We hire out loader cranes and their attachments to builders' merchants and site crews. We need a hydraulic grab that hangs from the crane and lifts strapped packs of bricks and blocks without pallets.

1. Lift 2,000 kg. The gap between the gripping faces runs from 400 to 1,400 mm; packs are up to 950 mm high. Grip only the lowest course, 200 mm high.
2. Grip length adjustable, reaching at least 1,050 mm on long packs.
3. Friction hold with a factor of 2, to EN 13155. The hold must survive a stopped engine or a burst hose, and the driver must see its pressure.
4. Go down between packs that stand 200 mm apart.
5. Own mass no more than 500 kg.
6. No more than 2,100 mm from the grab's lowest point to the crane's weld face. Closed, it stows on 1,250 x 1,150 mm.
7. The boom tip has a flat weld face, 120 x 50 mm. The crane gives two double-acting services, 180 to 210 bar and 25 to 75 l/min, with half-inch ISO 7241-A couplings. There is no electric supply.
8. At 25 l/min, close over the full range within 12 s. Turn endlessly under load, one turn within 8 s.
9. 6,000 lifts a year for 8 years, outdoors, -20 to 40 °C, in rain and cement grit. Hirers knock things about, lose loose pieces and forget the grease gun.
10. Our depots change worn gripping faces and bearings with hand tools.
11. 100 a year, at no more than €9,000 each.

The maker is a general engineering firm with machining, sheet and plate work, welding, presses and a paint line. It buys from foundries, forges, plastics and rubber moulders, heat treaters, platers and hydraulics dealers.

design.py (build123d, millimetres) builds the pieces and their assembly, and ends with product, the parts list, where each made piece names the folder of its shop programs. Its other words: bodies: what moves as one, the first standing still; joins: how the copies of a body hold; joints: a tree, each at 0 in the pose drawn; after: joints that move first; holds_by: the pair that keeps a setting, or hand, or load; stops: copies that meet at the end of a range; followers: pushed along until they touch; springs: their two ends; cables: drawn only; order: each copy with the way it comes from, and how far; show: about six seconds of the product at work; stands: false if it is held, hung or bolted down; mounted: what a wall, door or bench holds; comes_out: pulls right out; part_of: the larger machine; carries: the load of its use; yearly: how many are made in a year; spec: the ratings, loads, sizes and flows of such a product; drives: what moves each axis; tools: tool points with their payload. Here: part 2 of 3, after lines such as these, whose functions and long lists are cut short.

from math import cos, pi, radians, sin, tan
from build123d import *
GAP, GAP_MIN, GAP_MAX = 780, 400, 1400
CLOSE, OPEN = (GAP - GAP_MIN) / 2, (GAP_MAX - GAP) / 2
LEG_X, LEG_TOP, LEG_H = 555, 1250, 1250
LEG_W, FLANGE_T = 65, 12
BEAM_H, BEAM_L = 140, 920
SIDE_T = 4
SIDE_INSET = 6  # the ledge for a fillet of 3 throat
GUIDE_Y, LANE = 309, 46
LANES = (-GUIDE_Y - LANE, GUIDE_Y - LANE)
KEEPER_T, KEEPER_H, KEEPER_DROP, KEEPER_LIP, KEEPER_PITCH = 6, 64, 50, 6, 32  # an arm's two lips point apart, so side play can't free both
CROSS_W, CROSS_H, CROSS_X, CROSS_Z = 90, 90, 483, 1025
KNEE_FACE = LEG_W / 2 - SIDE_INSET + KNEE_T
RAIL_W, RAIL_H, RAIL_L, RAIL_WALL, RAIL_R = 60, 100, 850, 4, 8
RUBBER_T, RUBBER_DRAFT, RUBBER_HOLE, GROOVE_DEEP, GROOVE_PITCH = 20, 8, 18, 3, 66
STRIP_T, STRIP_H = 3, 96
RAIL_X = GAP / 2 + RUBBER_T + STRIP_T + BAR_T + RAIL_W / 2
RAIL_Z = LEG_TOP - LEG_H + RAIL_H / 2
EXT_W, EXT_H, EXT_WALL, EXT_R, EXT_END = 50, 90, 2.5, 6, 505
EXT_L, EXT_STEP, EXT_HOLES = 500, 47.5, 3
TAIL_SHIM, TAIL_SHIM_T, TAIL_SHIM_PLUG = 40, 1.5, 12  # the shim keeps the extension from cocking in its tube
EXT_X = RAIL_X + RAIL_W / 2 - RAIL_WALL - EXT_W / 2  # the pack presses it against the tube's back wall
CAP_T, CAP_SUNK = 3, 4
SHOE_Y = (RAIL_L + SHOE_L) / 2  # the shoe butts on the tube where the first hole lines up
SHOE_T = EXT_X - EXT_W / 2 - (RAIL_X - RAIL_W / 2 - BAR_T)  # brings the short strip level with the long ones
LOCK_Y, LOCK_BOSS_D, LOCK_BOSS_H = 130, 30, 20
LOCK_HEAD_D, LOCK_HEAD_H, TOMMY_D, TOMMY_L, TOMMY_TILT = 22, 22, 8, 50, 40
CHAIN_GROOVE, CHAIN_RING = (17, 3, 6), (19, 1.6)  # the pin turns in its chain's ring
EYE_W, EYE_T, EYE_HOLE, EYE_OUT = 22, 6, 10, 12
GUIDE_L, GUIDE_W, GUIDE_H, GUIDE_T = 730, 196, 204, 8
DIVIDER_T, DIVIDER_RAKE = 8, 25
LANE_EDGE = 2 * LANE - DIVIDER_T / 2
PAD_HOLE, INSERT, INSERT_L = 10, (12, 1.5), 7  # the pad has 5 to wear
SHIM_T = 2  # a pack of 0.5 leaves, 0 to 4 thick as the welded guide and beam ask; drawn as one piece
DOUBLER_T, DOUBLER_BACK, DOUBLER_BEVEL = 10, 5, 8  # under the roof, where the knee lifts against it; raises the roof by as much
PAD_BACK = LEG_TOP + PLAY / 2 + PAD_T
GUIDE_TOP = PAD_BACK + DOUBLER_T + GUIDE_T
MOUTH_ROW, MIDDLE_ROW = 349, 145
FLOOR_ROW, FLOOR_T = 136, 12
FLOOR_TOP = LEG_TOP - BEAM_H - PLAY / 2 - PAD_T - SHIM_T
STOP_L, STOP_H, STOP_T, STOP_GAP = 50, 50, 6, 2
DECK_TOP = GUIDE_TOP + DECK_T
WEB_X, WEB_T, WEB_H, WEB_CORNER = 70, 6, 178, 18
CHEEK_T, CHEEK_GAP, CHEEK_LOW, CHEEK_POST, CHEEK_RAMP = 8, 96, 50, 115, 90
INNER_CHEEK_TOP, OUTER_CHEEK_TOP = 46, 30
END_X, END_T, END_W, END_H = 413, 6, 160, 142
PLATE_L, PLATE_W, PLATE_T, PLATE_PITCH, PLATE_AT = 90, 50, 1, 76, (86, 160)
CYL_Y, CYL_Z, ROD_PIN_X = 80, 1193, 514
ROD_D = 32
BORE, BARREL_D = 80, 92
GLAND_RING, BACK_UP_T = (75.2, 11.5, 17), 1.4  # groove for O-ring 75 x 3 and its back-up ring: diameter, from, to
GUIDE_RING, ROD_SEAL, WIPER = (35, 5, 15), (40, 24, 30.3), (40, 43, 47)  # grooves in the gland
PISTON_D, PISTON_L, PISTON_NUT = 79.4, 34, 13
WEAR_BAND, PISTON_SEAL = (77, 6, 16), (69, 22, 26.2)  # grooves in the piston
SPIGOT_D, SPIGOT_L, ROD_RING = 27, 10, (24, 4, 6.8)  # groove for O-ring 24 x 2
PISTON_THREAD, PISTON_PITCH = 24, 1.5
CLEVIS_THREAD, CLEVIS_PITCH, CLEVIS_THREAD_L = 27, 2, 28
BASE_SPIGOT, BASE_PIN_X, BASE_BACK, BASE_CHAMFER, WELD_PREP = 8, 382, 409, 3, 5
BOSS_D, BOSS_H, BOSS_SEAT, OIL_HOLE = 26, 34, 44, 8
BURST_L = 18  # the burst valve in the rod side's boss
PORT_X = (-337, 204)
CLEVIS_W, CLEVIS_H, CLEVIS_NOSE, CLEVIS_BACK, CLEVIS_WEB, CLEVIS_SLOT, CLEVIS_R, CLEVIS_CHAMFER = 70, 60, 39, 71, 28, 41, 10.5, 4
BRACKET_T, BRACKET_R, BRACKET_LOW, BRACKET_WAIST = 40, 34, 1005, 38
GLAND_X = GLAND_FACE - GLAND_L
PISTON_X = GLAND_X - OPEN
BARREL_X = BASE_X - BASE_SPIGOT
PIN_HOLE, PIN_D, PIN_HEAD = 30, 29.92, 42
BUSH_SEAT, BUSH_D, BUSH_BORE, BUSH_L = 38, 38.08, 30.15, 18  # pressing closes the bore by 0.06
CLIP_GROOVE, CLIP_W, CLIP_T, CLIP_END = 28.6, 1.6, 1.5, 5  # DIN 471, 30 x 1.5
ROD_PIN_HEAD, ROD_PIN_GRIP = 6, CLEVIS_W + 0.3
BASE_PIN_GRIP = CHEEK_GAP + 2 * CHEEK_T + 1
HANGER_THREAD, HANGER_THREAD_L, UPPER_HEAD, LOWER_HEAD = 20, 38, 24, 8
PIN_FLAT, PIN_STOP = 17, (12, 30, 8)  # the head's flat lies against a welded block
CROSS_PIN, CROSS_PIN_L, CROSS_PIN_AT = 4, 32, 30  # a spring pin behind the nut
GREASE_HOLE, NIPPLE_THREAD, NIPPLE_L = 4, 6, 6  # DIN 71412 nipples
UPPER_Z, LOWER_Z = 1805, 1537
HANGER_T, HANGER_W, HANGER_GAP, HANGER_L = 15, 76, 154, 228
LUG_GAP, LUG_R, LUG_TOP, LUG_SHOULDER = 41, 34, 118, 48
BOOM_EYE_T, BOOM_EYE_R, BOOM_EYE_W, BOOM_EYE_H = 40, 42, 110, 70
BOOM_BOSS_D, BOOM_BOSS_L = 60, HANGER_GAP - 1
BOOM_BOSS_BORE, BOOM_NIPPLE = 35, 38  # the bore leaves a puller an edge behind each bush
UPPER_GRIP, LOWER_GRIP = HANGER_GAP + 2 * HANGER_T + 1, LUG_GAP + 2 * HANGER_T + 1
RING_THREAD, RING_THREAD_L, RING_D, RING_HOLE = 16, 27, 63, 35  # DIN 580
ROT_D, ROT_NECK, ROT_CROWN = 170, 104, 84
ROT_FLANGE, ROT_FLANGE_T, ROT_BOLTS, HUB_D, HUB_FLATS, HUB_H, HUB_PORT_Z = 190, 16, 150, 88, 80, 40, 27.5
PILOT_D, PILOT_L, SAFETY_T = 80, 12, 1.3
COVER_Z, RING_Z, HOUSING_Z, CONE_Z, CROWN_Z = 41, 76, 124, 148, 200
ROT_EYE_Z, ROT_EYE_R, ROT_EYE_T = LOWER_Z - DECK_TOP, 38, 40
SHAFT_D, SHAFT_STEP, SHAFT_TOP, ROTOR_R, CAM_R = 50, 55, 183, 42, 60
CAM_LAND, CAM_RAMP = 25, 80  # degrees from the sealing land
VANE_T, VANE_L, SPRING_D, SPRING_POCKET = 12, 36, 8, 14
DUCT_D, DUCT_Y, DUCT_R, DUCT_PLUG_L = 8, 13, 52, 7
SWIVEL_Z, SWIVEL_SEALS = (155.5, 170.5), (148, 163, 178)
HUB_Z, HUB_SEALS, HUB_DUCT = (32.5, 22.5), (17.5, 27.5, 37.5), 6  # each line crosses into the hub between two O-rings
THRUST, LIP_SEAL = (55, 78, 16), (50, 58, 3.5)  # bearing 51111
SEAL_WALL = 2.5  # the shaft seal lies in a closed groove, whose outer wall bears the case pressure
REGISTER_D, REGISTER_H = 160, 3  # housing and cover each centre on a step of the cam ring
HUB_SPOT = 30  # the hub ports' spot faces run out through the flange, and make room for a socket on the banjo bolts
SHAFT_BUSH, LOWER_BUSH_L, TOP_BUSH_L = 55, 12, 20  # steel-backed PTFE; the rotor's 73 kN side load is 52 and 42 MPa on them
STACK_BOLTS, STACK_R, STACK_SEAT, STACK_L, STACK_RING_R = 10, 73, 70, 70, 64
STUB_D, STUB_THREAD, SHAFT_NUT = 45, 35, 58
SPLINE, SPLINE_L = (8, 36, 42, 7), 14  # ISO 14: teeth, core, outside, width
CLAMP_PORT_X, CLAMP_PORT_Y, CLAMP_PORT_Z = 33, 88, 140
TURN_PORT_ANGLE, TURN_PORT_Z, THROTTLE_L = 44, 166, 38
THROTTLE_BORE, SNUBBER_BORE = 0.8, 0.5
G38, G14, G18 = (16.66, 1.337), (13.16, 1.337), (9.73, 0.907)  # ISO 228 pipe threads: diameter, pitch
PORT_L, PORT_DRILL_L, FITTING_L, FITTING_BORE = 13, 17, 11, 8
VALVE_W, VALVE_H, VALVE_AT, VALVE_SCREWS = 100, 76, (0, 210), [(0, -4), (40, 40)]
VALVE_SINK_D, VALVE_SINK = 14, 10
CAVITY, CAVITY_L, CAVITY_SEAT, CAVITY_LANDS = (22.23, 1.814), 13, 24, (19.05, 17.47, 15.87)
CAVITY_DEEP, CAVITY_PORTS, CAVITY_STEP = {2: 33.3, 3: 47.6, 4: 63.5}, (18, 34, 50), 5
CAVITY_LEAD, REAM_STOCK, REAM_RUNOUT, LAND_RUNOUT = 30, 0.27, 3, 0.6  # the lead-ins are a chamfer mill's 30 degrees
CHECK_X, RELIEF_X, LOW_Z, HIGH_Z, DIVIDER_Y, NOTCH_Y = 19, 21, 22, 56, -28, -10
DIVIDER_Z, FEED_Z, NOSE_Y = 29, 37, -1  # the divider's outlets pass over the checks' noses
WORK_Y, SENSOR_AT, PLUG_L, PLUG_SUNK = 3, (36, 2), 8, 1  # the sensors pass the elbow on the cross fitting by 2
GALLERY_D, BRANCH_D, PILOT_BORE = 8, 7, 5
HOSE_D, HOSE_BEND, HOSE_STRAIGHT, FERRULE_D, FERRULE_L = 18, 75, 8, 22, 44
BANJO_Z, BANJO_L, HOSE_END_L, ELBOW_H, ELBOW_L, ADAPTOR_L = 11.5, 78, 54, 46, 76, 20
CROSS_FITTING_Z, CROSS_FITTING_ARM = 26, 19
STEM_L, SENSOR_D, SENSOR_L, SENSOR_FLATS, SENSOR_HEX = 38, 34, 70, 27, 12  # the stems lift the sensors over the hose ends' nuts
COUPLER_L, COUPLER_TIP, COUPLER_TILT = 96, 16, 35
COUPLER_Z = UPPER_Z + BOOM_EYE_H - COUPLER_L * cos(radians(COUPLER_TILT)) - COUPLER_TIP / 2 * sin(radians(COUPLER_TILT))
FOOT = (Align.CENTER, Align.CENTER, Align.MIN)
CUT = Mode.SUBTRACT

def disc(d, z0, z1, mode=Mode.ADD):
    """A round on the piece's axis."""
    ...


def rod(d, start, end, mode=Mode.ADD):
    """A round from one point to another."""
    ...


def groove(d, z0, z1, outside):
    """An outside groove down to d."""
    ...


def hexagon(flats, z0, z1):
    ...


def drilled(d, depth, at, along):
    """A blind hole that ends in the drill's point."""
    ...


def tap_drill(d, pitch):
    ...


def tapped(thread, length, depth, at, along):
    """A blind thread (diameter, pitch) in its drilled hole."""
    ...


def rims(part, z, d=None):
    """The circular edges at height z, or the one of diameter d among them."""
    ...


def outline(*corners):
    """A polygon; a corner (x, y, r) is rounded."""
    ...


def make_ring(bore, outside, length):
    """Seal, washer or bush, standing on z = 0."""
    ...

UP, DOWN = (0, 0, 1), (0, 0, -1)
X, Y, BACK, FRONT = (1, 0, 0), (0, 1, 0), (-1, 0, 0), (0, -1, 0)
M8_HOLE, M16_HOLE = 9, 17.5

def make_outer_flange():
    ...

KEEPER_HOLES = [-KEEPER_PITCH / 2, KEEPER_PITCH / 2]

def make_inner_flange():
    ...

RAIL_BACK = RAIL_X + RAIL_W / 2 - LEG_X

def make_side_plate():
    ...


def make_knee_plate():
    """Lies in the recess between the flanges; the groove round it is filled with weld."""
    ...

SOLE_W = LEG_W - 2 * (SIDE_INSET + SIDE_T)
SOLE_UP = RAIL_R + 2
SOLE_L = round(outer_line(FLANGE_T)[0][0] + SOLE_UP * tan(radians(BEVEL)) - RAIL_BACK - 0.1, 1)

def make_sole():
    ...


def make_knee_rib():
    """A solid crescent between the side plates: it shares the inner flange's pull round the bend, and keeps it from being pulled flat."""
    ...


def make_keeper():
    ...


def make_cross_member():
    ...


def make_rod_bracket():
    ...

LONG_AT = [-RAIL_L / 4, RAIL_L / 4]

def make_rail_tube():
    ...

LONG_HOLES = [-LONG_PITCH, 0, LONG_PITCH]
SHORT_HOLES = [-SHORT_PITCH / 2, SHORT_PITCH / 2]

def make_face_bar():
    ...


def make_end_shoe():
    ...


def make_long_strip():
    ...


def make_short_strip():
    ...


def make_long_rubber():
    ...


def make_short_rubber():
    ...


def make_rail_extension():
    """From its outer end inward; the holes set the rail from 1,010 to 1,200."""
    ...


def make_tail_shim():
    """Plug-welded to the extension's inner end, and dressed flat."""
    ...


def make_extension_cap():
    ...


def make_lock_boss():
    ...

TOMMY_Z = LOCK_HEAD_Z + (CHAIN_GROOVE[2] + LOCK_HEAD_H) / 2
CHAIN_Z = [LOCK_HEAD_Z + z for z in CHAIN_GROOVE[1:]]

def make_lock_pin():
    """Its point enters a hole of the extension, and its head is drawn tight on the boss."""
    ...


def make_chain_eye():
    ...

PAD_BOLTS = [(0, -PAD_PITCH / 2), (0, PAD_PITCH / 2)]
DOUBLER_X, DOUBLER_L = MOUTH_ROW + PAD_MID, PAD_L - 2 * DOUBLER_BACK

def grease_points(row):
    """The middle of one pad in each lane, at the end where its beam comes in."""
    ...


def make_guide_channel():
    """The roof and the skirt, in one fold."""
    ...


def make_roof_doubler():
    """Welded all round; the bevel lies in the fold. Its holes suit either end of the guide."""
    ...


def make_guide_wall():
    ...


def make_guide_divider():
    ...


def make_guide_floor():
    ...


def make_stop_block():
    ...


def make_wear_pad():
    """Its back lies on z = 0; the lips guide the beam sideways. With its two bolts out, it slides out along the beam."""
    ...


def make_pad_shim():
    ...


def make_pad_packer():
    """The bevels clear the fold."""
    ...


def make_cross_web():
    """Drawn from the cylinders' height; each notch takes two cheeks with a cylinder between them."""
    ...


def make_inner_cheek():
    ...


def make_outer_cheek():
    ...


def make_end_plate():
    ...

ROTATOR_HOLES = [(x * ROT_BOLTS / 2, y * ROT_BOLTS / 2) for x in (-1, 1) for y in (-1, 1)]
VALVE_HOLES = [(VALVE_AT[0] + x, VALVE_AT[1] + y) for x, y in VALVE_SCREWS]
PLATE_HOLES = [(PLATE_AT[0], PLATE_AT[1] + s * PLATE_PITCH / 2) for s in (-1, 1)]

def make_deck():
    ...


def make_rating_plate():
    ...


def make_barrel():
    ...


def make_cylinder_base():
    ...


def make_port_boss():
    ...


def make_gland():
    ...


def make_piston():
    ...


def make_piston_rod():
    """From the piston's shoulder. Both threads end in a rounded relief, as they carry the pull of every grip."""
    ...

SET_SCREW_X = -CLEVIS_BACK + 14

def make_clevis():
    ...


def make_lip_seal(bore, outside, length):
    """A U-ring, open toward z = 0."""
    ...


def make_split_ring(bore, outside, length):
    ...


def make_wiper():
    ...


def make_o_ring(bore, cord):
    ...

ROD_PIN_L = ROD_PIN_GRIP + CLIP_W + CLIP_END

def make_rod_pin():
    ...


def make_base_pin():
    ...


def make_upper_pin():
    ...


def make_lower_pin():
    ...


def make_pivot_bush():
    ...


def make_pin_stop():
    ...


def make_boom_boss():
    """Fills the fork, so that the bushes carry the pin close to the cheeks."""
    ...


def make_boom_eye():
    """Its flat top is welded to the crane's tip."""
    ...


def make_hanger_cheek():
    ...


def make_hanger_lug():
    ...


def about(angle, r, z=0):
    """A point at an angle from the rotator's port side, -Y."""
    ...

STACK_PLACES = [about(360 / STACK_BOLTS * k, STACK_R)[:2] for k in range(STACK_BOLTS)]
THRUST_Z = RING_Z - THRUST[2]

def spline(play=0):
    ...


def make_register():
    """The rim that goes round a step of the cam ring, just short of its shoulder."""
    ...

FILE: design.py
def make_rotator_housing():
    with BuildPart() as housing:
        with BuildSketch(Plane.XZ):
            add(outline((0, HOUSING_Z), (ROT_D / 2, HOUSING_Z), (ROT_D / 2, CONE_Z, 8), (ROT_CROWN / 2, CROWN_Z, 6), (0, CROWN_Z)))
        revolve(axis=Axis.Z)
        add(Pos(0, 0, HOUSING_Z) * Rot(180, 0, 0) * make_register())
        with BuildSketch(Plane.XZ):
            with Locations((0, ROT_EYE_Z)):
                Circle(ROT_EYE_R)
                Rectangle(2 * ROT_EYE_R, ROT_EYE_Z - CONE_Z, align=(Align.CENTER, Align.MAX))
                Circle(BUSH_SEAT / 2, mode=CUT)
        extrude(amount=ROT_EYE_T / 2, both=True)
        with BuildSketch(Plane.XZ.offset(CLAMP_PORT_Y)):
            with Locations((0, CLAMP_PORT_Z)):
                SlotCenterToCenter(2 * CLAMP_PORT_X, 28)
        extrude(amount=-30)
        for angle in (-TURN_PORT_ANGLE, TURN_PORT_ANGLE):  # the two motor ports, each down to a kidney over a ramp
            rod(30, about(angle, ROTOR_R, TURN_PORT_Z), about(angle, ROT_D / 2, TURN_PORT_Z))
            rod(G38[0], about(angle, ROT_D / 2 - PORT_L, TURN_PORT_Z), about(angle, ROT_D / 2, TURN_PORT_Z), CUT)
            rod(DUCT_D, about(angle, DUCT_R - 5, TURN_PORT_Z), about(angle, ROT_D / 2, TURN_PORT_Z), CUT)
            rod(DUCT_D - 1, about(angle, DUCT_R, HOUSING_Z), about(angle, DUCT_R, TURN_PORT_Z), CUT)
            with BuildSketch(Plane.XY.offset(HOUSING_Z)):
                SlotArc(Edge.make_three_point_arc(*[about(k * angle, DUCT_R - 2) for k in (0.8, 1.2, 1.7)]), 12)
            extrude(amount=4, dir=UP, mode=CUT)
        disc(SHAFT_D + 0.1, HOUSING_Z, SHAFT_TOP + 2, CUT)
        disc(SHAFT_BUSH, HOUSING_Z, HOUSING_Z + TOP_BUSH_L, CUT)
        for x, z in zip((-CLAMP_PORT_X, CLAMP_PORT_X), SWIVEL_Z):  # the two clamp ports, each to its ring groove
            disc(SHAFT_D + 8, z - 3, z + 3, CUT)
            rod(G38[0], (x, -CLAMP_PORT_Y, CLAMP_PORT_Z), (x, PORT_L + 4 - CLAMP_PORT_Y, CLAMP_PORT_Z), CUT)
            rod(DUCT_D + 2, (x, PORT_L - CLAMP_PORT_Y, CLAMP_PORT_Z), (x / 4, -SHAFT_D / 2, z), CUT)
        with Locations(*[(x, y, HOUSING_Z) for x, y in STACK_PLACES]):
            Cylinder(5, STACK_SEAT + STACK_L + 2 - HOUSING_Z, align=FOOT, mode=CUT)
    return housing.part


def make_cam_ring():
    """The bore touches the rotor at the land between the ports, and stands off it over more than half a turn."""
    land = ROTOR_R + 0.1
    along = lambda angle: (cos(radians(angle)), sin(radians(angle)))
    with BuildPart() as ring:
        with BuildSketch(Plane.XY.offset(RING_Z)):
            Circle(ROT_D / 2)
            with BuildLine():
                ThreePointArc(about(-CAM_LAND, land), about(0, land), about(CAM_LAND, land))
                Spline(about(CAM_LAND, land), about(CAM_RAMP, CAM_R), tangents=(along(CAM_LAND), along(CAM_RAMP)))
                ThreePointArc(about(CAM_RAMP, CAM_R), about(180, CAM_R), about(-CAM_RAMP, CAM_R))
                Spline(about(-CAM_RAMP, CAM_R), about(-CAM_LAND, land), tangents=(along(-CAM_RAMP), along(-CAM_LAND)))
            make_face(mode=CUT)
            with Locations(*STACK_PLACES):
                Circle(5.25, mode=CUT)
        extrude(amount=HOUSING_Z - RING_Z)
        groove(REGISTER_D, RING_Z, RING_Z + REGISTER_H, ROT_D)
        groove(REGISTER_D, HOUSING_Z - REGISTER_H, HOUSING_Z, ROT_D)
        chamfer(rims(ring, RING_Z + REGISTER_H, ROT_D) + rims(ring, HOUSING_Z - REGISTER_H, ROT_D), 1)
        chamfer(rims(ring, RING_Z, REGISTER_D) + rims(ring, HOUSING_Z, REGISTER_D), 0.5)
        with BuildSketch(Plane.XY.offset(RING_Z), Plane.XY.offset(HOUSING_Z - 1.5)):
            Circle(STACK_RING_R + 1.4)
            Circle(STACK_RING_R - 1.4, mode=CUT)
        extrude(amount=1.5, mode=CUT)
    return ring.part


def make_rotator_cover():
    with BuildPart() as cover:
        with BuildSketch(Plane.XZ):
            add(outline((0, COVER_Z), (ROT_NECK / 2, COVER_Z, 5), (ROT_D / 2, RING_Z - 4), (ROT_D / 2, RING_Z), (0, RING_Z)))
        revolve(axis=Axis.Z)
        add(Pos(0, 0, RING_Z) * make_register())
        disc(SHAFT_D + 0.3, COVER_Z, RING_Z, CUT)
        disc(LIP_SEAL[1], COVER_Z + SEAL_WALL, COVER_Z + SEAL_WALL + LIP_SEAL[2], CUT)
        disc(SHAFT_BUSH, THRUST_Z - LOWER_BUSH_L, RING_Z, CUT)
        disc(THRUST[1], THRUST_Z, RING_Z, CUT)
        with Locations(*[(x, y, COVER_Z) for x, y in STACK_PLACES]):
            Cylinder(8.5, STACK_SEAT - COVER_Z, align=FOOT, mode=CUT)
            Cylinder(5.25, RING_Z - COVER_Z, align=FOOT, mode=CUT)
    return cover.part


VANE_Z, VANE_H = (RING_Z + HOUSING_Z) / 2, HOUSING_Z - RING_Z - 0.1


def make_rotator_shaft():
    with BuildPart() as shaft:
        disc(STUB_THREAD, -PILOT_L, 1)
        extrude(spline().moved(Pos(0, 0, 1)), amount=SPLINE_L, dir=UP)
        disc(STUB_D - 0.04, SPLINE_L + 1, HUB_H)
        disc(SHAFT_D, HUB_H, SHAFT_TOP)
        disc(SHAFT_STEP, THRUST_Z + 1, RING_Z)
        disc(2 * ROTOR_R, RING_Z, HOUSING_Z - 0.05)
        for side in (1, -1):
            with Locations((side * (ROTOR_R + 5.5) / 2, 0, VANE_Z)):
                Box(ROTOR_R - 5.5, VANE_T + 0.1, HOUSING_Z - RING_Z, mode=CUT)
        rod(SPRING_D + 1, (-ROTOR_R, 0, VANE_Z), (ROTOR_R, 0, VANE_Z), CUT)
        for z in SWIVEL_SEALS:
            groove(SHAFT_D - 4, z - 1.7, z + 1.7, SHAFT_D)
        for z in HUB_SEALS:
            groove(STUB_D - 3, z - 1.3, z + 1.3, STUB_D)
        for side, z, low in zip((-1, 1), SWIVEL_Z, HUB_Z):  # oil from each ring groove down to the hub, by a drilling that is plugged on top
            groove(SHAFT_D - 8, z - 3, z + 3, SHAFT_D)
            rod(DUCT_D, (0, side * DUCT_Y, low - DUCT_D / 2), (0, side * DUCT_Y, SHAFT_TOP), CUT)
            for d, level in ((DUCT_D - 1, z), (HUB_DUCT, low)):
                rod(d, (0, side * DUCT_Y, level), (0, side * SHAFT_D, level), CUT)
    return shaft.part


def make_rotator_flange():
    with BuildPart() as flange:
        with BuildSketch():
            RectangleRounded(ROT_FLANGE, ROT_FLANGE, 20)
            with Locations(*ROTATOR_HOLES):
                Circle(M16_HOLE / 2, mode=CUT)
        extrude(amount=ROT_FLANGE_T)
        with BuildSketch():
            Circle(HUB_D / 2)
            Rectangle(HUB_D, HUB_FLATS, mode=Mode.INTERSECT)
        extrude(amount=HUB_H)
        disc(PILOT_D, -PILOT_L, 0)
        chamfer(rims(flange, -PILOT_L), 1)
        disc(SHAFT_NUT + 2, -PILOT_L, 0, CUT)
        extrude(spline(0.06), amount=SPLINE_L, dir=UP, mode=CUT)
        disc(STUB_D, SPLINE_L, HUB_H, CUT)
        for side, z in zip((-1, 1), HUB_Z):
            rod(HUB_SPOT, (0, side * HUB_FLATS / 2, HUB_PORT_Z), (0, side * ROT_FLANGE / 2, HUB_PORT_Z), CUT)
            rod(G38[0], (0, side * HUB_FLATS / 2, HUB_PORT_Z), (0, side * (STUB_D / 2 + 3), HUB_PORT_Z), CUT)
            rod(HUB_DUCT, (0, 0, z), (0, side * (STUB_D / 2 + 4), z), CUT)
    return flange.part


def make_shaft_nut():
    with BuildPart() as nut:
        disc(SHAFT_NUT, 1 - PILOT_L, 0)
        Hole(STUB_THREAD / 2)
        with PolarLocations(SHAFT_NUT / 2, 4):
            Box(5, 6, 2 * PILOT_L, mode=CUT)
    return nut.part


def make_vane():
    """Its round nose is at x = 0."""
    with BuildPart() as vane:
        with BuildSketch():
            add(outline((-VANE_L, -VANE_T / 2), (0, -VANE_T / 2, 5.5), (0, VANE_T / 2, 5.5), (-VANE_L, VANE_T / 2)))
        extrude(amount=VANE_H / 2, both=True)
        rod(SPRING_D + 1, (-VANE_L, 0, 0), (SPRING_POCKET - VANE_L, 0, 0), CUT)
    return vane.part


def make_thrust_washer():
    bore, outside, height = THRUST
    with BuildPart() as washer:
        disc(outside - 0.1, 0, 5)
        Hole(bore / 2 + 0.05)
        with Locations((0, 0, height / 2)):
            Torus((bore + outside) / 4, 4.02, mode=CUT)
    return washer.part


def make_ball_cage(pitch_d, ball, count, width, height):
    with BuildPart() as cage:
        disc(pitch_d + width, -height / 2, height / 2)
        Hole((pitch_d - width) / 2)
        with PolarLocations(pitch_d / 2, count):
            Sphere(ball / 2, rotation=(0, 0, 90))
    return cage.part


# ======== Valve block

HALF = VALVE_W / 2
NOTCH_X = -CAVITY_PORTS[1]  # puts the divider's inlet in the middle, and its hexagon out of the way of the hose end's spanner
GALLERY_Y, FEED_Y = HALF - CAVITY_PORTS[0], HALF - CAVITY_PORTS[1]
# Cavities: ways, mouth, direction. A check has the standard ports: 1, its nose, holds the load; 2 is fed by the valve; 3 is the pilot
CHECKS = [(3, (s * CHECK_X, HALF, LOW_Z), FRONT) for s in (-1, 1)]
RELIEFS = [(2, (-s * RELIEF_X, s * HALF, HIGH_Z), (0, -s, 0)) for s in (1, -1)]  # closing, opening: each spills into the other's line
DIVIDER = (4, (NOTCH_X, DIVIDER_Y, DIVIDER_Z), X)
VALVE_CAVITIES = [*CHECKS, *RELIEFS, DIVIDER]
# Ports: thread, mouth, direction
CLOSE_PORT, OPEN_PORT = [(G38, (0, s * GALLERY_Y, VALVE_H), DOWN) for s in (-1, 1)]
WORK_PORTS = [(G38, (s * HALF, WORK_Y, LOW_Z), (-s, 0, 0)) for s in (1, -1)]
SENSOR_PORTS = [(G14, (s * SENSOR_AT[0], SENSOR_AT[1], VALVE_H), DOWN) for s in (1, -1)]
FEED_PLUGS = [(G18, (NOTCH_X + z, -HALF, FEED_Z), Y) for z in CAVITY_PORTS[::2]]
RISER_PLUGS = [(G18, (s * CHECK_X, FEED_Y, 0), UP) for s in (-1, 1)]
PLUGS = [(G18, (HALF, -GALLERY_Y, HIGH_Z), BACK), (G18, (-HALF, GALLERY_Y, HIGH_Z), X), (G18, (-HALF, GALLERY_Y, LOW_Z), X), *FEED_PLUGS, *RISER_PLUGS]
VALVE_PORTS = [(*way, PORT_L, PORT_DRILL_L) for way in (CLOSE_PORT, OPEN_PORT, *WORK_PORTS, *SENSOR_PORTS)] + [(*way, PLUG_L + 2, PLUG_L + 4) for way in PLUGS]
# Drillings behind them: diameter, depth, mouth, direction
VALVE_DRILLINGS = [
    (BRANCH_D, VALVE_H - DIVIDER_Z, *CLOSE_PORT[1:]),  # closing oil to the divider
    *[(BRANCH_D, HALF + FEED_Y, *plug[1:]) for plug in FEED_PLUGS],  # from each outlet of the divider to above its check
    *[(BRANCH_D, FEED_Z, *plug[1:]) for plug in RISER_PLUGS],  # and down into that check's port 2
    *[(BRANCH_D, HALF - CHECK_X, (s * HALF, NOSE_Y, LOW_Z), (-s, 0, 0)) for s in (1, -1)],  # from each check's nose to its rod side
    *[(PILOT_BORE, VALVE_H - LOW_Z, *way[1:]) for way in SENSOR_PORTS],  # from each locked rod side to its sensor
    (PILOT_BORE, VALVE_H - LOW_Z, *OPEN_PORT[1:]), (BRANCH_D, HALF + CHECK_X, *PLUGS[2][1:]),  # opening oil to the checks' pilots
    *[(GALLERY_D, HALF + RELIEF_X, *plug[1:]) for plug in PLUGS[:2]],  # each line to the nose of one relief and the side of the other
    *[(BRANCH_D, HALF + GALLERY_Y, *relief[1:]) for relief in RELIEFS],
]


def lead_in(wide, narrow):
    return (wide - narrow) / 2 / tan(radians(CAVITY_LEAD))


def lands(ways):
    """A cavity's sealing lands: the bore before, the land, and the depths at which its lead-in begins and it ends."""
    bores = [tap_drill(*CAVITY), *CAVITY_LANDS[1 - ways:]]
    depths = [port + CAVITY_STEP for port in CAVITY_PORTS[:ways - 1]] + [CAVITY_DEEP[ways]]
    return list(zip(bores, bores[1:], depths, depths[1:]))


def cavity(ways, at, along):
    mouth, steps = Plane(at, z_dir=along), lands(ways)
    drilled(CAVITY_LANDS[-1] - REAM_STOCK, CAVITY_DEEP[ways] + REAM_RUNOUT, at, along)
    add(Solid.make_cylinder(steps[0][0] / 2, steps[0][2], mouth), mode=CUT)
    for wide, land, start, end in steps[:-1]:
        add(Solid.make_cylinder((land - REAM_STOCK) / 2, end + LAND_RUNOUT, mouth), mode=CUT)
    for wide, land, start, end in [(CAVITY_SEAT, CAVITY[0], 0, CAVITY_L), *steps]:
        add(Solid.make_cylinder(land / 2, end, mouth), mode=CUT)
        add(Solid.make_cone(wide / 2, land / 2, lead_in(wide, land), mouth.offset(start)), mode=CUT)


def make_valve_block():
    with BuildPart() as block:
        Box(VALVE_W, VALVE_W, VALVE_H, align=FOOT)
        with Locations((NOTCH_X, NOTCH_Y)):
            Box(HALF, VALVE_W, VALVE_H, align=(Align.MAX, Align.MAX, Align.MIN), mode=CUT)
        with Locations(*[(x, y, VALVE_H) for x, y in VALVE_SCREWS]):
            CounterBoreHole(M8_HOLE / 2, VALVE_SINK_D / 2, VALVE_SINK)
        for way in VALVE_CAVITIES:
            cavity(*way)
        for size, at, along, length, depth in VALVE_PORTS:
            tapped(size, length, depth, at, along)
        for way in VALVE_DRILLINGS:
            drilled(*way)
    return block.part


# ======== Bought hydraulic parts: the seat is z = 0, and the thread points to -z
# Each is drawn as one piece with its bonded seal, its swivel nut and its banjo bolt

def make_cartridge(ways, passing=(), nose=False, head=10, adjuster=0):
    """Oil passes between the windows at the depths in passing, and the nose."""  # drawn without its poppet or spool and its O-rings
    deep = CAVITY_DEEP[ways] - 1
    with BuildPart() as cartridge:
        hexagon(25.4, 0, head)
        disc(CAVITY[0], 2 - CAVITY_L, 0)
        disc(12, -deep, 0)
        for wide, land, start, end in lands(ways):
            disc(land - 0.06, -deep if end > deep else CAVITY_STEP + GALLERY_D / 2 - end, -start - lead_in(wide, land))
        for z in passing:
            rod(BRANCH_D, (-CAVITY_SEAT, 0, -z), (CAVITY_SEAT, 0, -z), CUT)
        if passing:
            disc(GALLERY_D + 1, -deep if nose else -max(passing) - 4, 4 - min(passing), CUT)
        if adjuster:
            hexagon(19, head, head + 6)
            disc(12, head, head + adjuster)
    return cartridge.part


def make_plug():
    with BuildPart() as plug:
        disc(G18[0], -PLUG_L, 0)
        socket(5, 0, 4)
    return plug.part


def make_burst_valve():
    """Stands on the port's floor; a rush of oil out of the cylinder shuts it."""  # drawn without its disc and spring
    with BuildPart() as valve:
        disc(G38[0], 0, BURST_L)
        Hole(3.5)
        socket(8, BURST_L, 5)
    return valve.part


def make_banjo():
    with BuildPart() as banjo:
        disc(G38[0], -FITTING_L, 0)
        disc(FERRULE_D, 0, 2 * BANJO_Z)
        groove(FERRULE_D - 3, 1.5, 2.5, FERRULE_D)
        groove(FERRULE_D - 3, 2 * BANJO_Z - 2.5, 2 * BANJO_Z - 1.5, FERRULE_D)
        hexagon(19, 2 * BANJO_Z, 2 * BANJO_Z + 7)
        rod(12, (0, 0, BANJO_Z), (BANJO_L, 0, BANJO_Z))
        rod(FERRULE_D, (BANJO_L - FERRULE_L, 0, BANJO_Z), (BANJO_L, 0, BANJO_Z))
        disc(FITTING_BORE + 1, -FITTING_L, BANJO_Z + 5, CUT)
        rod(FITTING_BORE, (0, 0, BANJO_Z), (BANJO_L, 0, BANJO_Z), CUT)
    return banjo.part


def make_hose_end():
    with BuildPart() as end:
        disc(G38[0], -FITTING_L, HOSE_END_L)
        hexagon(22, 0, 8)
        disc(FERRULE_D, HOSE_END_L - FERRULE_L, HOSE_END_L)
        chamfer(rims(end, HOSE_END_L), 1)
        Hole(FITTING_BORE / 2)
    return end.part


def make_hose_elbow():
    with BuildPart() as elbow:
        with BuildLine(Plane.XZ) as path:
            FilletPolyline((0, -FITTING_L), (0, ELBOW_H), (ELBOW_L, ELBOW_H), radius=22)
        with BuildSketch(Plane.XY.offset(-FITTING_L)):
            Circle(6.5)
            Circle(FITTING_BORE / 2, mode=CUT)
        sweep(path=path.line)
        disc(G38[0], -FITTING_L, 16)
        hexagon(22, 0, 8)
        hexagon(22, 10, 24)
        rod(FERRULE_D, (ELBOW_L - FERRULE_L, 0, ELBOW_H), (ELBOW_L, 0, ELBOW_H))
        disc(FITTING_BORE, -FITTING_L, 24, CUT)
        rod(FITTING_BORE, (ELBOW_L - FERRULE_L, 0, ELBOW_H), (ELBOW_L, 0, ELBOW_H), CUT)
    return elbow.part


def make_adaptor(thread, length, flats, bore):
    """Male below, female above."""
    with BuildPart() as adaptor:
        disc(thread[0], -FITTING_L, 0)
        hexagon(flats, 0, length)
        disc(thread[0], length - PORT_L, length, CUT)
        Hole(bore / 2)
    return adaptor.part


def make_cross_fitting():
    arm, middle = CROSS_FITTING_ARM, CROSS_FITTING_Z
    with BuildPart() as cross:
        disc(G38[0], -FITTING_L, middle)
        hexagon(22, 0, 8)
        hexagon(19, 8, 15)
        with Locations((0, 0, middle)):
            Box(2 * arm, 26, 26)
        disc(24, middle, middle + arm + 3)
        disc(FITTING_BORE, -FITTING_L, middle + arm, CUT)
        disc(G38[0], middle + arm + 3 - PORT_L, middle + arm + 3, CUT)
        rod(FITTING_BORE - 1, (-arm, 0, middle), (arm, 0, middle), CUT)
        for side in (-1, 1):
            rod(G38[0], (side * arm, 0, middle), (side * (arm - PORT_L), 0, middle), CUT)
    return cross.part


def make_radio_sensor():
    """Its battery and aerial lie under a plastic cap, which is drawn with it."""
    with BuildPart() as sensor:
        disc(G14[0], -FITTING_L, 0)
        hexagon(SENSOR_FLATS, 0, SENSOR_HEX)
        disc(SENSOR_D, SENSOR_HEX, SENSOR_L)
        fillet(rims(sensor, SENSOR_L), 3)
        rod(PILOT_BORE, (0, 0, -FITTING_L), (0, 0, SENSOR_HEX), CUT)
    return sensor.part


def make_coupler():
    """ISO 7241-A half-inch plug, crimped on its hose at z = 0."""
    with BuildPart() as coupler:
        disc(FERRULE_D, 0, FERRULE_L)
        disc(COUPLER_TIP, 0, COUPLER_L)
        hexagon(27, FERRULE_L + 2, FERRULE_L + 22)
        disc(20.5, FERRULE_L + 22, COUPLER_L - 6)
        groove(17, COUPLER_L - 20, COUPLER_L - 15, FERRULE_D)
        Hole(FITTING_BORE / 2)
    return coupler.part


def make_dust_cap():
    """Its strap leaves at z = 0."""
    with BuildPart() as cap:
        disc(34, -34, -4)
        fillet(rims(cap, -4), 3)
        disc(6, -4, 0)
        disc(21, -34, -8, CUT)
    return cap.part


# ======== Fasteners

def make_flange_bolt(length):
    """DIN 6921, M8."""
    with BuildPart() as bolt:
        disc(17, 0, 1.2)
        with Locations((0, 0, 1.2)):
            Cone(8.5, 6, 1.2, align=FOOT)
        hexagon(13, 0, 8.1)
        disc(8, -length, 0)
    return bolt.part


def make_nut(d, flats, height, collar=0):
    with BuildPart() as nut:
        hexagon(flats, 0, height)
        if collar:
            with Locations((0, 0, height)):
                Cone(0.47 * flats, 0.4 * flats, collar, align=FOOT)
        Hole(d / 2)
    return nut.part


def socket(flats, top, depth):
    with BuildSketch(Plane.XY.offset(top)) as key:
        RegularPolygon(flats / 2, 6, major_radius=False)
    extrude(key.sketch, amount=-depth, mode=CUT)


def make_cap_screw(d, length, head_d, key):
    with BuildPart() as screw:
        disc(head_d, 0, d)
        chamfer(rims(screw, d), d / 12)
        disc(d, -length, 0)
        socket(key, d, d / 2)
    return screw.part


def make_round_screw(d, length, head_d, head, key):
    with BuildPart() as screw:
        disc(head_d, 0, head)
        fillet(rims(screw, head), 0.75 * head)
        disc(d, -length, 0)
        socket(key, head, 0.6 * head)
    return screw.part


def make_sunk_screw(d, length, head_d, key):
    with BuildPart() as screw:
        Cone(d / 2, head_d / 2, (head_d - d) / 2, align=(Align.CENTER, Align.CENTER, Align.MAX))
        disc(d, -length, 0)
        socket(key, 0, 3)
    return screw.part


def make_set_screw(d, length, key):
    with BuildPart() as screw:
        disc(d, -length, 0)
        chamfer(rims(screw, -length), 0.6)
        socket(key, 0, 6)
    return screw.part


def make_dowel(d, length):
    with BuildPart() as dowel:
        disc(d, 0, length)
        chamfer(dowel.edges().filter_by(GeomType.CIRCLE), 0.8)
    return dowel.part


def make_circlip():
    with BuildPart() as clip:
        with BuildSketch():
            with Locations((0.8, 0)):
                Circle(17.2)
            with Locations((-16.5, 4.5), (-16.5, -4.5)):
                Circle(3.2)
                Circle(1, mode=CUT)
            Circle(CLIP_GROOVE / 2, mode=CUT)
            Rectangle(PIN_HOLE, 3, align=(Align.MAX, Align.CENTER), mode=CUT)
        extrude(amount=CLIP_T)
    return clip.part


def make_spring_pin(d, length):
    with BuildPart() as pin:
        disc(d, -length / 2, length / 2)
        chamfer(pin.edges().filter_by(GeomType.CIRCLE), 0.4)
        Hole(0.3 * d)
        Box(d, 0.5, length, align=(Align.MIN, Align.CENTER, Align.CENTER), mode=CUT)
    return pin.part


def make_eye_bolt():
    with BuildPart() as bolt:
        disc(RING_THREAD, -RING_THREAD_L, 0)
        Cone(RING_HOLE / 2, RING_HOLE / 2 - 4, 10, align=FOOT)
        with Locations((0, 0, RING_D / 2 + 1)):
            Torus((RING_D + RING_HOLE) / 4, (RING_D - RING_HOLE) / 4, rotation=(90, 0, 0))
    return bolt.part


def make_grease_nipple():
    with BuildPart() as nipple:
        disc(NIPPLE_THREAD, -NIPPLE_L, 0)
        hexagon(7, 0, 3)
        disc(4.5, 3, 7)
        with Locations((0, 0, 8)):
            Sphere(3.25)
    return nipple.part


# ======== Places

def frame(at, z, x=(1, 0, 0)):
    return Plane(at, x_dir=x, z_dir=z).location


def both(*places):
    """The places on the right arm's side, then the same half a turn round."""
    return [Rot(0, 0, turn) * place for turn in (0, 180) for place in places]


side_view = lambda x, y, z: frame((x, y, z), FRONT)  # the sketch's x and y along X and Z
end_view = lambda x, y, z: frame((x, y, z), X, Y)  # the sketch's x and y along Y and Z
facing_in = lambda x, y, z: frame((x, y, z), BACK, Y)
on_cylinder = lambda x: end_view(x, -CYL_Y, CYL_Z)

LEGS = [side_view(LEG_X, y, LEG_TOP) for y in LANES]
SIDE_FACE = LEG_W / 2 - SIDE_INSET
KEEPERS = [frame((LEG_X - BEAM_L, y, LEG_TOP - KEEPER_DROP), BACK, lip) for y, lip in zip(LANES, (FRONT, Y))]
STOP_X = LEG_X - BEAM_L + OPEN + STOP_GAP + STOP_L / 2
STOP_BLOCKS = [side_view(s * STOP_X, GUIDE_Y + y, LEG_TOP - KEEPER_DROP) for s, y in ((1, -DIVIDER_T / 2), (-1, LANE_EDGE))]
EXTENSIONS = [frame((EXT_X, s * EXT_END, RAIL_Z), (0, -s, 0)) for s in (-1, 1)]
LOCK_PINS = [frame((RAIL_X + RAIL_W / 2, s * LOCK_Y, RAIL_Z), X, (0, -cos(radians(TOMMY_TILT)), sin(radians(TOMMY_TILT)))) for s in (-1, 1)]
LONG_PADS = [facing_in(GAP / 2 + RUBBER_T, y, RAIL_Z) for y in LONG_AT]
SHORT_PADS = [facing_in(EXT_X - EXT_W / 2 - SHOE_T - STRIP_T, s * SHOE_Y, RAIL_Z) for s in (-1, 1)]
RUBBER_SCREWS = [pad * Pos(x, 0) for pads, holes in ((LONG_PADS, LONG_HOLES[::2]), (SHORT_PADS, SHORT_HOLES)) for pad in pads for x in holes]
CHAIN_RINGS = [end_view(RAIL_X + RAIL_W / 2 + sum(CHAIN_Z) / 2, s * LOCK_Y, RAIL_Z - (CHAIN_RING[0] - CHAIN_GROOVE[0]) / 2) for s in (-1, 1)]

pad_row = lambda x, z, way: [frame((s * x, GUIDE_Y + y, z), way, (s, 0, 0)) for y in (-LANE, LANE) for s in (1, -1)]
MOUTH_PADS, MIDDLE_PADS = pad_row(MOUTH_ROW, PAD_BACK, DOWN), pad_row(MIDDLE_ROW, PAD_BACK, DOWN)
FLOOR_PADS = pad_row(FLOOR_ROW, FLOOR_TOP + SHIM_T, UP)
TOP_PADS = MOUTH_PADS + MIDDLE_PADS

bolted = lambda pads, wall=0: both(*[pad * Pos(x, y, -wall) for pad in pads for x, y in PAD_BOLTS])
PAD_NIPPLES = both(*[frame((x, GUIDE_Y + y, z), way) for row, z, way in ((MOUTH_ROW, GUIDE_TOP, UP), (FLOOR_ROW, FLOOR_TOP - FLOOR_T, DOWN))
                     for x, y in grease_points(row)])

ROTATOR = Pos(0, 0, DECK_TOP)
VALVE = Pos(*VALVE_AT, DECK_TOP)
PORT_Z = CYL_Z + BOSS_SEAT + BOSS_H
BASE_PIN = frame((-BASE_PIN_X, -CYL_Y, CYL_Z), Y)
ROD_PIN = frame((ROD_PIN_X, CLEVIS_W / 2 - CYL_Y, CYL_Z), FRONT, BACK)
CIRCLIPS = [ROD_PIN * Pos(0, 0, ROD_PIN_GRIP + 0.05), *[BASE_PIN * Rot(a, 0, 90) * Pos(0, 0, BASE_PIN_GRIP / 2 + 0.05) for a in (0, 180)]]
UPPER_PIN = frame((HANGER_GAP / 2 + HANGER_T, 0, UPPER_Z), BACK, UP)
LOWER_PIN = frame((0, -LUG_GAP / 2 - HANGER_T, LOWER_Z), Y, DOWN)
HANGER_PINS = ((UPPER_PIN, UPPER_GRIP), (LOWER_PIN, LOWER_GRIP))
turned_over = Rot(180, 0, 0)

in_valve = lambda way, x=None: VALVE * frame(way[1], -Vector(way[2]), x or (X if way[2][0] == 0 else Y))
THROTTLES = [ROTATOR * frame(about(a, ROT_D / 2, TURN_PORT_Z), about(a, 1), UP) for a in (-TURN_PORT_ANGLE, TURN_PORT_ANGLE)]
CROSS_FITTING = in_valve(OPEN_PORT)
SENSORS = [in_valve(way) * Pos(0, 0, STEM_L) for way in SENSOR_PORTS]
BANJOS = [THROTTLES[0] * Pos(0, 0, THROTTLE_L),
          *[ROTATOR * frame((x, -CLAMP_PORT_Y, CLAMP_PORT_Z), FRONT, (0.15, 0, 1)) for x in (-CLAMP_PORT_X, CLAMP_PORT_X)],
          THROTTLES[1] * Pos(0, 0, THROTTLE_L),
          ROTATOR * frame((0, -HUB_FLATS / 2, HUB_PORT_Z), FRONT, X), ROTATOR * frame((0, HUB_FLATS / 2, HUB_PORT_Z), Y, X),
          in_valve(CLOSE_PORT)]
ADAPTOR = Pos(PORT_X[0], -CYL_Y, PORT_Z)
ELBOWS = [*both(Pos(PORT_X[1], -CYL_Y, PORT_Z)), frame((-PORT_X[0], CYL_Y, PORT_Z), UP, BACK),
          CROSS_FITTING * frame((0, 0, CROSS_FITTING_Z + CROSS_FITTING_ARM + 3), UP, BACK), ADAPTOR * Pos(0, 0, ADAPTOR_L) * Rot(0, 0, 60)]
HOSE_ENDS = [*[in_valve(way) for way in WORK_PORTS],
             *[CROSS_FITTING * frame((s * CROSS_FITTING_ARM, 0, CROSS_FITTING_Z), (s, 0, 0), Y) for s in (-1, 1)]]
COUPLERS = [Pos(*at, COUPLER_Z) * Rot(0, COUPLER_TILT, 0) for at in ((-375, 20), (-344, -15), (-314, 15), (-340, 55))]
DUST_CAPS, CAP_STRAPS = [(-276, -23, 1558), (-194, -49, 1562), (-216, -15, 1530)], (36, 65, 65)

if __name__ == "__main__":
    outer_flange, inner_flange, side_plate, knee_plate = make_outer_flange(), make_inner_flange(), make_side_plate(), make_knee_plate()
    sole, keeper, cross_member, rod_bracket = make_sole(), make_keeper(), make_cross_member(), make_rod_bracket()
    rail_tube, face_bar, lock_boss, chain_eye = make_rail_tube(), make_face_bar(), make_lock_boss(), make_chain_eye()
    rail_extension, extension_cap, end_shoe, lock_pin = make_rail_extension(), make_extension_cap(), make_end_shoe(), make_lock_pin()
    long_strip, long_rubber, short_strip, short_rubber = make_long_strip(), make_long_rubber(), make_short_strip(), make_short_rubber()
    channel, divider, guide_floor, stop_block = make_guide_channel(), make_guide_divider(), make_guide_floor(), make_stop_block()
    cross_web, inner_cheek, outer_cheek, end_plate = make_cross_web(), make_inner_cheek(), make_outer_cheek(), make_end_plate()
    wear_pad, pad_shim, packer, bush, pin_stop = make_wear_pad(), make_pad_shim(), make_pad_packer(), make_pivot_bush(), make_pin_stop()
    guide_wall, doubler, tail_shim = make_guide_wall(), make_roof_doubler(), make_tail_shim()
    barrel, cylinder_base, port_boss, gland = make_barrel(), make_cylinder_base(), make_port_boss(), make_gland()
    piston, piston_rod, clevis, rod_pin, base_pin = make_piston(), make_piston_rod(), make_clevis(), make_rod_pin(), make_base_pin()
    hanger_cheek, hanger_lug, knee_rib = make_hanger_cheek(), make_hanger_lug(), make_knee_rib()
    width = lambda seat: seat[2] - seat[1] - 0.2
    wear_band, guide_ring = make_split_ring(WEAR_BAND[0], BORE - 0.06, width(WEAR_BAND)), make_split_ring(ROD_D + 0.06, GUIDE_RING[0], width(GUIDE_RING))
    piston_seal = make_ring(PISTON_SEAL[0], BORE + 1.4, width(PISTON_SEAL) - 0.8)
    rod_seal, wiper = make_lip_seal(ROD_D - 1, ROD_SEAL[0], width(ROD_SEAL)), make_wiper()
    gland_ring, back_up_ring, rod_ring = make_o_ring(75, 3), make_ring(GLAND_RING[0], BORE, BACK_UP_T), make_o_ring(24, 2)
    vane, thrust_washer = make_vane(), make_thrust_washer()
    swivel_seal, stack_ring = make_o_ring(SHAFT_D - 4, 2.5), make_o_ring(2 * STACK_RING_R - 2, 2)
    hub_seal, duct_plug = make_o_ring(STUB_D - 3, 2), make_dowel(DUCT_D + 0.04, DUCT_PLUG_L)
    stack_bolt, flange_bolt, valve_screw = make_cap_screw(10, STACK_L, 16, 8), make_cap_screw(16, 35, 24, 14), make_cap_screw(8, 80, 13, 6)
    top_bolt, floor_bolt, insert = make_flange_bolt(25), make_flange_bolt(20), make_ring(8, INSERT[0], INSERT_L)
    safety_washer = make_ring(17, 24, SAFETY_T)
    pin_nut, pin_washer, piston_nut = make_nut(20, 30, 18, 6), make_ring(21, 37, 3), make_nut(PISTON_THREAD, 36, 12)
    rubber_screw, plate_screw = make_round_screw(8, 12, 14, 4.4, 5), make_round_screw(4, 10, 7.6, 2.2, 2.5)
    stop_screw, chain_ring = make_round_screw(8, 25, 14, 4.4, 5), make_o_ring(*CHAIN_RING)
    cross_pin = make_spring_pin(CROSS_PIN + 0.08, CROSS_PIN_L)
    keeper_screw, set_screw, tommy_bar = make_sunk_screw(8, 20, 17.9, 5), make_set_screw(8, 16, 4), make_dowel(TOMMY_D + 0.06, TOMMY_L)
    circlip, nipple, banjo, hose_end, elbow = make_circlip(), make_grease_nipple(), make_banjo(), make_hose_end(), make_hose_elbow()
    throttle, coupler, dust_cap = make_adaptor(G38, THROTTLE_L, 22, THROTTLE_BORE), make_coupler(), make_dust_cap()
    check, relief = make_cartridge(3, CAVITY_PORTS[1:2], nose=True), make_cartridge(2, adjuster=30)
    plug, burst_valve = make_plug(), make_burst_valve()
    sensor_stem, radio_sensor = make_adaptor(G14, STEM_L, 19, SNUBBER_BORE), make_radio_sensor()
    spring_end = CAM_R - VANE_L + SPRING_POCKET
    assembly = Compound(children=[
        end_view(-BOOM_EYE_T / 2, 0, UPPER_Z) * make_boom_eye(),  # Boom eye-1
        end_view(0, 0, UPPER_Z) * make_boom_boss(),  # Boom boss-1
        *[place * hanger_cheek for place in both(end_view(HANGER_GAP / 2, 0, UPPER_Z))],  # Hanger cheek
        *[place * hanger_lug for place in both(side_view(0, -LUG_GAP / 2, LOWER_Z))],  # Hanger lug
        *[pin * Pos(-PIN_FLAT - 0.3 - PIN_STOP[0] / 2, 0) * turned_over * pin_stop for pin, grip in HANGER_PINS],  # Pin stop
        UPPER_PIN * make_upper_pin(),  # Upper pin-1
        LOWER_PIN * make_lower_pin(),  # Lower pin-1
        *[pin * Pos(0, 0, grip) * pin_washer for pin, grip in HANGER_PINS],  # Pin washer
        *[pin * Pos(0, 0, grip + 3) * pin_nut for pin, grip in HANGER_PINS],  # Pin nut
        *[pin * end_view(0, 0, grip + CROSS_PIN_AT) * cross_pin for pin, grip in HANGER_PINS],  # Cross pin
        UPPER_PIN * Pos(0, 0, -UPPER_HEAD) * turned_over * make_eye_bolt(),  # Ring handle-1
        *[place * bush for place in both(end_view(BOOM_BOSS_L / 2 - BUSH_L, 0, UPPER_Z))],  # Pivot bush
        *[place * bush for place in both(side_view(0, BUSH_L - ROT_EYE_T / 2, LOWER_Z))],  # Pivot bush
        *[place * bush for place in both(*[frame((ROD_PIN_X, s * (BRACKET_T / 2 - BUSH_L) - CYL_Y, CYL_Z), (0, s, 0)) for s in (-1, 1)])],  # Pivot bush
        frame((BOOM_NIPPLE, 0, UPPER_Z - BOOM_BOSS_D / 2), DOWN) * nipple,  # Grease nipple-1
        LOWER_PIN * Pos(0, 0, -LOWER_HEAD) * turned_over * nipple,  # Grease nipple-2
        *[place * nipple for place in both(ROD_PIN * Pos(0, 0, ROD_PIN_L))],  # Grease nipple
        *[place * nipple for place in PAD_NIPPLES],  # Grease nipple

        ROTATOR * make_rotator_housing(),  # Rotator housing-1
        ROTATOR * make_cam_ring(),  # Cam ring-1
        ROTATOR * make_rotator_cover(),  # Rotator cover-1
        *[ROTATOR * frame((x, y, STACK_SEAT), DOWN) * stack_bolt for x, y in STACK_PLACES],  # Stack bolt
        *[ROTATOR * Pos(0, 0, z) * stack_ring for z in (RING_Z + 0.75, HOUSING_Z - 0.75)],  # Stack seal
        ROTATOR * make_rotator_shaft(),  # Rotator shaft-1
        ROTATOR * make_rotator_flange(),  # Rotator flange-1
        *[ROTATOR * Pos(0, 0, z) * hub_seal for z in HUB_SEALS],  # Hub seal
        *[ROTATOR * Pos(0, s * DUCT_Y, SHAFT_TOP - DUCT_PLUG_L) * duct_plug for s in (-1, 1)],  # Duct plug
        ROTATOR * make_shaft_nut(),  # Shaft nut-1
        *[place * vane for place in both(ROTATOR * Pos(CAM_R - 0.02, 0, VANE_Z))],  # Vane
        ROTATOR * end_view(-spring_end + 0.02, 0, VANE_Z) * make_ring(SPRING_D - 2, SPRING_D, 2 * spring_end - 0.04),  # Vane spring-1
        *[ROTATOR * frame((0, 0, z), way) * thrust_washer for z, way in ((THRUST_Z, UP), (RING_Z, DOWN))],  # Thrust washer
        ROTATOR * Pos(0, 0, THRUST_Z + THRUST[2] / 2) * make_ball_cage((THRUST[0] + THRUST[1]) / 2, 8, 18, 10, 2),  # Thrust balls-1
        ROTATOR * Pos(0, 0, COVER_Z + SEAL_WALL + LIP_SEAL[2]) * turned_over * make_lip_seal(*LIP_SEAL),  # Shaft seal-1
        ROTATOR * Pos(0, 0, THRUST_Z - LOWER_BUSH_L) * make_ring(SHAFT_D + 0.06, SHAFT_BUSH, LOWER_BUSH_L),  # Lower bush-1
        ROTATOR * Pos(0, 0, HOUSING_Z) * make_ring(SHAFT_D + 0.06, SHAFT_BUSH, TOP_BUSH_L),  # Top bush-1
        *[ROTATOR * Pos(0, 0, z) * swivel_seal for z in SWIVEL_SEALS],  # Swivel seal
        *[ROTATOR * Pos(x, y, ROT_FLANGE_T) * safety_washer for x, y in ROTATOR_HOLES],  # Safety washer
        *[ROTATOR * Pos(x, y, ROT_FLANGE_T + SAFETY_T) * flange_bolt for x, y in ROTATOR_HOLES],  # Flange bolt

        *[place * channel for place in both(Pos(0, GUIDE_Y, GUIDE_TOP))],  # Guide channel
        *[place * doubler for place in both(*[Pos(s * DOUBLER_X, GUIDE_Y, PAD_BACK) for s in (1, -1)])],  # Roof doubler
        *[place * guide_wall for place in both(side_view(0, GUIDE_Y - LANE_EDGE, GUIDE_TOP))],  # Guide wall
        *[place * divider for place in both(side_view(0, GUIDE_Y + DIVIDER_T / 2, GUIDE_TOP))],  # Guide divider
        *[place * guide_floor for place in both(Pos(0, GUIDE_Y, FLOOR_TOP - FLOOR_T))],  # Guide floor
        *[place * stop_block for place in both(*STOP_BLOCKS)],  # Stop block
        *[place * cross_web for place in both(end_view(WEB_X - WEB_T / 2, 0, CYL_Z))],  # Cross web
        *[place * inner_cheek for place in both(side_view(-BASE_PIN_X, CHEEK_GAP / 2 + CHEEK_T - CYL_Y, CYL_Z))],  # Inner cheek
        *[place * outer_cheek for place in both(side_view(-BASE_PIN_X, -CHEEK_GAP / 2 - CYL_Y, CYL_Z))],  # Outer cheek
        *[place * end_plate for place in both(end_view(-END_X - END_T, -CYL_Y, CYL_Z + INNER_CHEEK_TOP - END_H / 2))],  # End plate
        Pos(0, 0, DECK_TOP) * make_deck(),  # Deck-1
        *[place * wear_pad for place in both(*TOP_PADS, *FLOOR_PADS)],  # Wear pad
        *[place * pad_shim for place in both(*MIDDLE_PADS, *FLOOR_PADS)],  # Pad shim
        *[place * Pos(0, 0, -SHIM_T) * packer for place in both(*MIDDLE_PADS)],  # Pad packer
        *[place * insert for place in bolted(TOP_PADS + FLOOR_PADS)],  # Pad insert
        *[place * turned_over * top_bolt for place in bolted(TOP_PADS, DOUBLER_T + GUIDE_T)],  # Top pad bolt
        *[place * turned_over * floor_bolt for place in bolted(FLOOR_PADS, SHIM_T + FLOOR_T)],  # Floor pad bolt
        Pos(*PLATE_AT, DECK_TOP) * make_rating_plate(),  # Rating plate-1
        *[Pos(x, y, DECK_TOP + PLATE_T) * plate_screw for x, y in PLATE_HOLES],  # Plate screw

        *[place * barrel for place in both(on_cylinder(BARREL_X))],  # Barrel
        *[place * cylinder_base for place in both(on_cylinder(BARREL_X))],  # Cylinder base
        *[place * port_boss for place in both(*[Pos(x, -CYL_Y, CYL_Z + BOSS_SEAT) for x in PORT_X])],  # Port boss
        *[place * burst_valve for place in both(Pos(PORT_X[1], -CYL_Y, CYL_Z + BOSS_SEAT))],  # Burst valve
        *[place * gland for place in both(on_cylinder(GLAND_X))],  # Gland
        *[place * gland_ring for place in both(on_cylinder(GLAND_X + (GLAND_RING[1] + GLAND_RING[2] - BACK_UP_T) / 2))],  # Gland O-ring
        *[place * back_up_ring for place in both(on_cylinder(GLAND_X + GLAND_RING[2] - BACK_UP_T))],  # Back-up ring
        *[place * guide_ring for place in both(on_cylinder(GLAND_X + GUIDE_RING[1] + 0.1))],  # Guide ring
        *[place * rod_seal for place in both(on_cylinder(GLAND_X + ROD_SEAL[1] + 0.1))],  # Rod seal
        *[place * wiper for place in both(on_cylinder(GLAND_X + WIPER[1]))],  # Wiper
        *[place * piston_rod for place in both(on_cylinder(PISTON_X))],  # Piston rod
        *[place * rod_ring for place in both(on_cylinder(PISTON_X - (ROD_RING[1] + ROD_RING[2]) / 2))],  # Rod O-ring
        *[place * piston for place in both(on_cylinder(PISTON_X - PISTON_L))],  # Piston
        *[place * wear_band for place in both(on_cylinder(PISTON_X - PISTON_L + WEAR_BAND[1] + 0.1))],  # Wear band
        *[place * piston_seal for place in both(on_cylinder(PISTON_X - PISTON_L + PISTON_SEAL[1] + 0.5))],  # Piston seal
        *[place * piston_nut for place in both(on_cylinder(PISTON_X - PISTON_L) * turned_over)],  # Piston nut
        *[place * clevis for place in both(Pos(ROD_PIN_X, -CYL_Y, CYL_Z))],  # Clevis
        *[place * set_screw for place in both(frame((ROD_PIN_X + SET_SCREW_X, -CYL_Y, CYL_Z - CLEVIS_THREAD / 2 - 16), DOWN))],  # Set screw
        *[place * rod_pin for place in both(ROD_PIN)],  # Rod pin
        *[place * base_pin for place in both(BASE_PIN)],  # Base pin
        *[place * circlip for place in both(*CIRCLIPS)],  # Circlip

        *[place * outer_flange for place in both(*LEGS)],  # Outer flange
        *[place * inner_flange for place in both(*LEGS)],  # Inner flange
        *[place * side_plate for place in both(*[leg * Pos(0, 0, z) for leg in LEGS for z in (SIDE_FACE - SIDE_T, -SIDE_FACE)])],  # Side plate
        *[place * knee_plate for place in both(*[leg * Pos(0, 0, z) for leg in LEGS for z in (SIDE_FACE, -KNEE_FACE)])],  # Knee plate
        *[place * knee_rib for place in both(*[leg * Pos(0, 0, -SOLE_W / 2) for leg in LEGS])],  # Knee rib
        *[place * sole for place in both(*[Pos(LEG_X + RAIL_BACK + SOLE_L / 2, y, LEG_TOP - LEG_H + SOLE_UP) for y in LANES])],  # Sole
        *[place * keeper for place in both(*KEEPERS)],  # Keeper
        *[place * keeper_screw for place in both(*[k * Pos(x, 0, KEEPER_T - 0.05) for k in KEEPERS for x in KEEPER_HOLES])],  # Keeper screw
        *[place * cross_member for place in both(side_view(CROSS_X, -LANE, CROSS_Z))],  # Cross member
        *[place * rod_bracket for place in both(side_view(ROD_PIN_X, BRACKET_T / 2 - CYL_Y, CYL_Z))],  # Rod bracket
        *[place * rail_tube for place in both(side_view(RAIL_X, 0, RAIL_Z))],  # Rail tube
        *[place * face_bar for place in both(facing_in(RAIL_X - RAIL_W / 2, 0, RAIL_Z))],  # Face bar
        *[place * lock_boss for place in both(*[end_view(RAIL_X + RAIL_W / 2, s * LOCK_Y, RAIL_Z) for s in (-1, 1)])],  # Lock boss
        *[place * chain_eye for place in both(side_view(RAIL_X + RAIL_W / 2 + EYE_OUT, EYE_T / 2, RAIL_Z))],  # Chain eye
        *[place * rail_extension for place in both(*EXTENSIONS)],  # Rail extension
        *[place * extension_cap for place in both(*[e * Pos(0, 0, CAP_SUNK) for e in EXTENSIONS])],  # Extension cap
        *[place * tail_shim for place in both(*[e * facing_in(-EXT_W / 2, 0, EXT_L - TAIL_SHIM / 2 - 5) for e in EXTENSIONS])],  # Tail shim
        *[place * end_shoe for place in both(*[facing_in(EXT_X - EXT_W / 2, s * SHOE_Y, RAIL_Z) for s in (-1, 1)])],  # End shoe
        *[place * lock_pin for place in both(*LOCK_PINS)],  # Lock pin
        *[place * tommy_bar for place in both(*[pin * end_view(-LOCK_HEAD_D / 2 - 1, 0, TOMMY_Z) for pin in LOCK_PINS])],  # Tommy bar
        *[place * chain_ring for place in both(*CHAIN_RINGS)],  # Chain ring
        *[place * long_strip for place in both(*LONG_PADS)],  # Long strip
        *[place * long_rubber for place in both(*LONG_PADS)],  # Long rubber
        *[place * short_strip for place in both(*SHORT_PADS)],  # Short strip
        *[place * short_rubber for place in both(*SHORT_PADS)],  # Short rubber
        *[place * rubber_screw for place in both(*RUBBER_SCREWS)],  # Rubber screw
        *[place * stop_screw for place in both(*LONG_PADS)],  # Stop screw

        VALVE * make_valve_block(),  # Valve block-1
        *[Pos(x, y, DECK_TOP + VALVE_H - VALVE_SINK) * valve_screw for x, y in VALVE_HOLES],  # Valve screw
        *[in_valve(way) * check for way in CHECKS],  # Pilot check
        in_valve(RELIEFS[0]) * relief,  # Relief valve-1
        in_valve(RELIEFS[1]) * relief,  # Opening relief-1
        in_valve(DIVIDER) * make_cartridge(4, CAVITY_PORTS, head=19),  # Flow divider-1
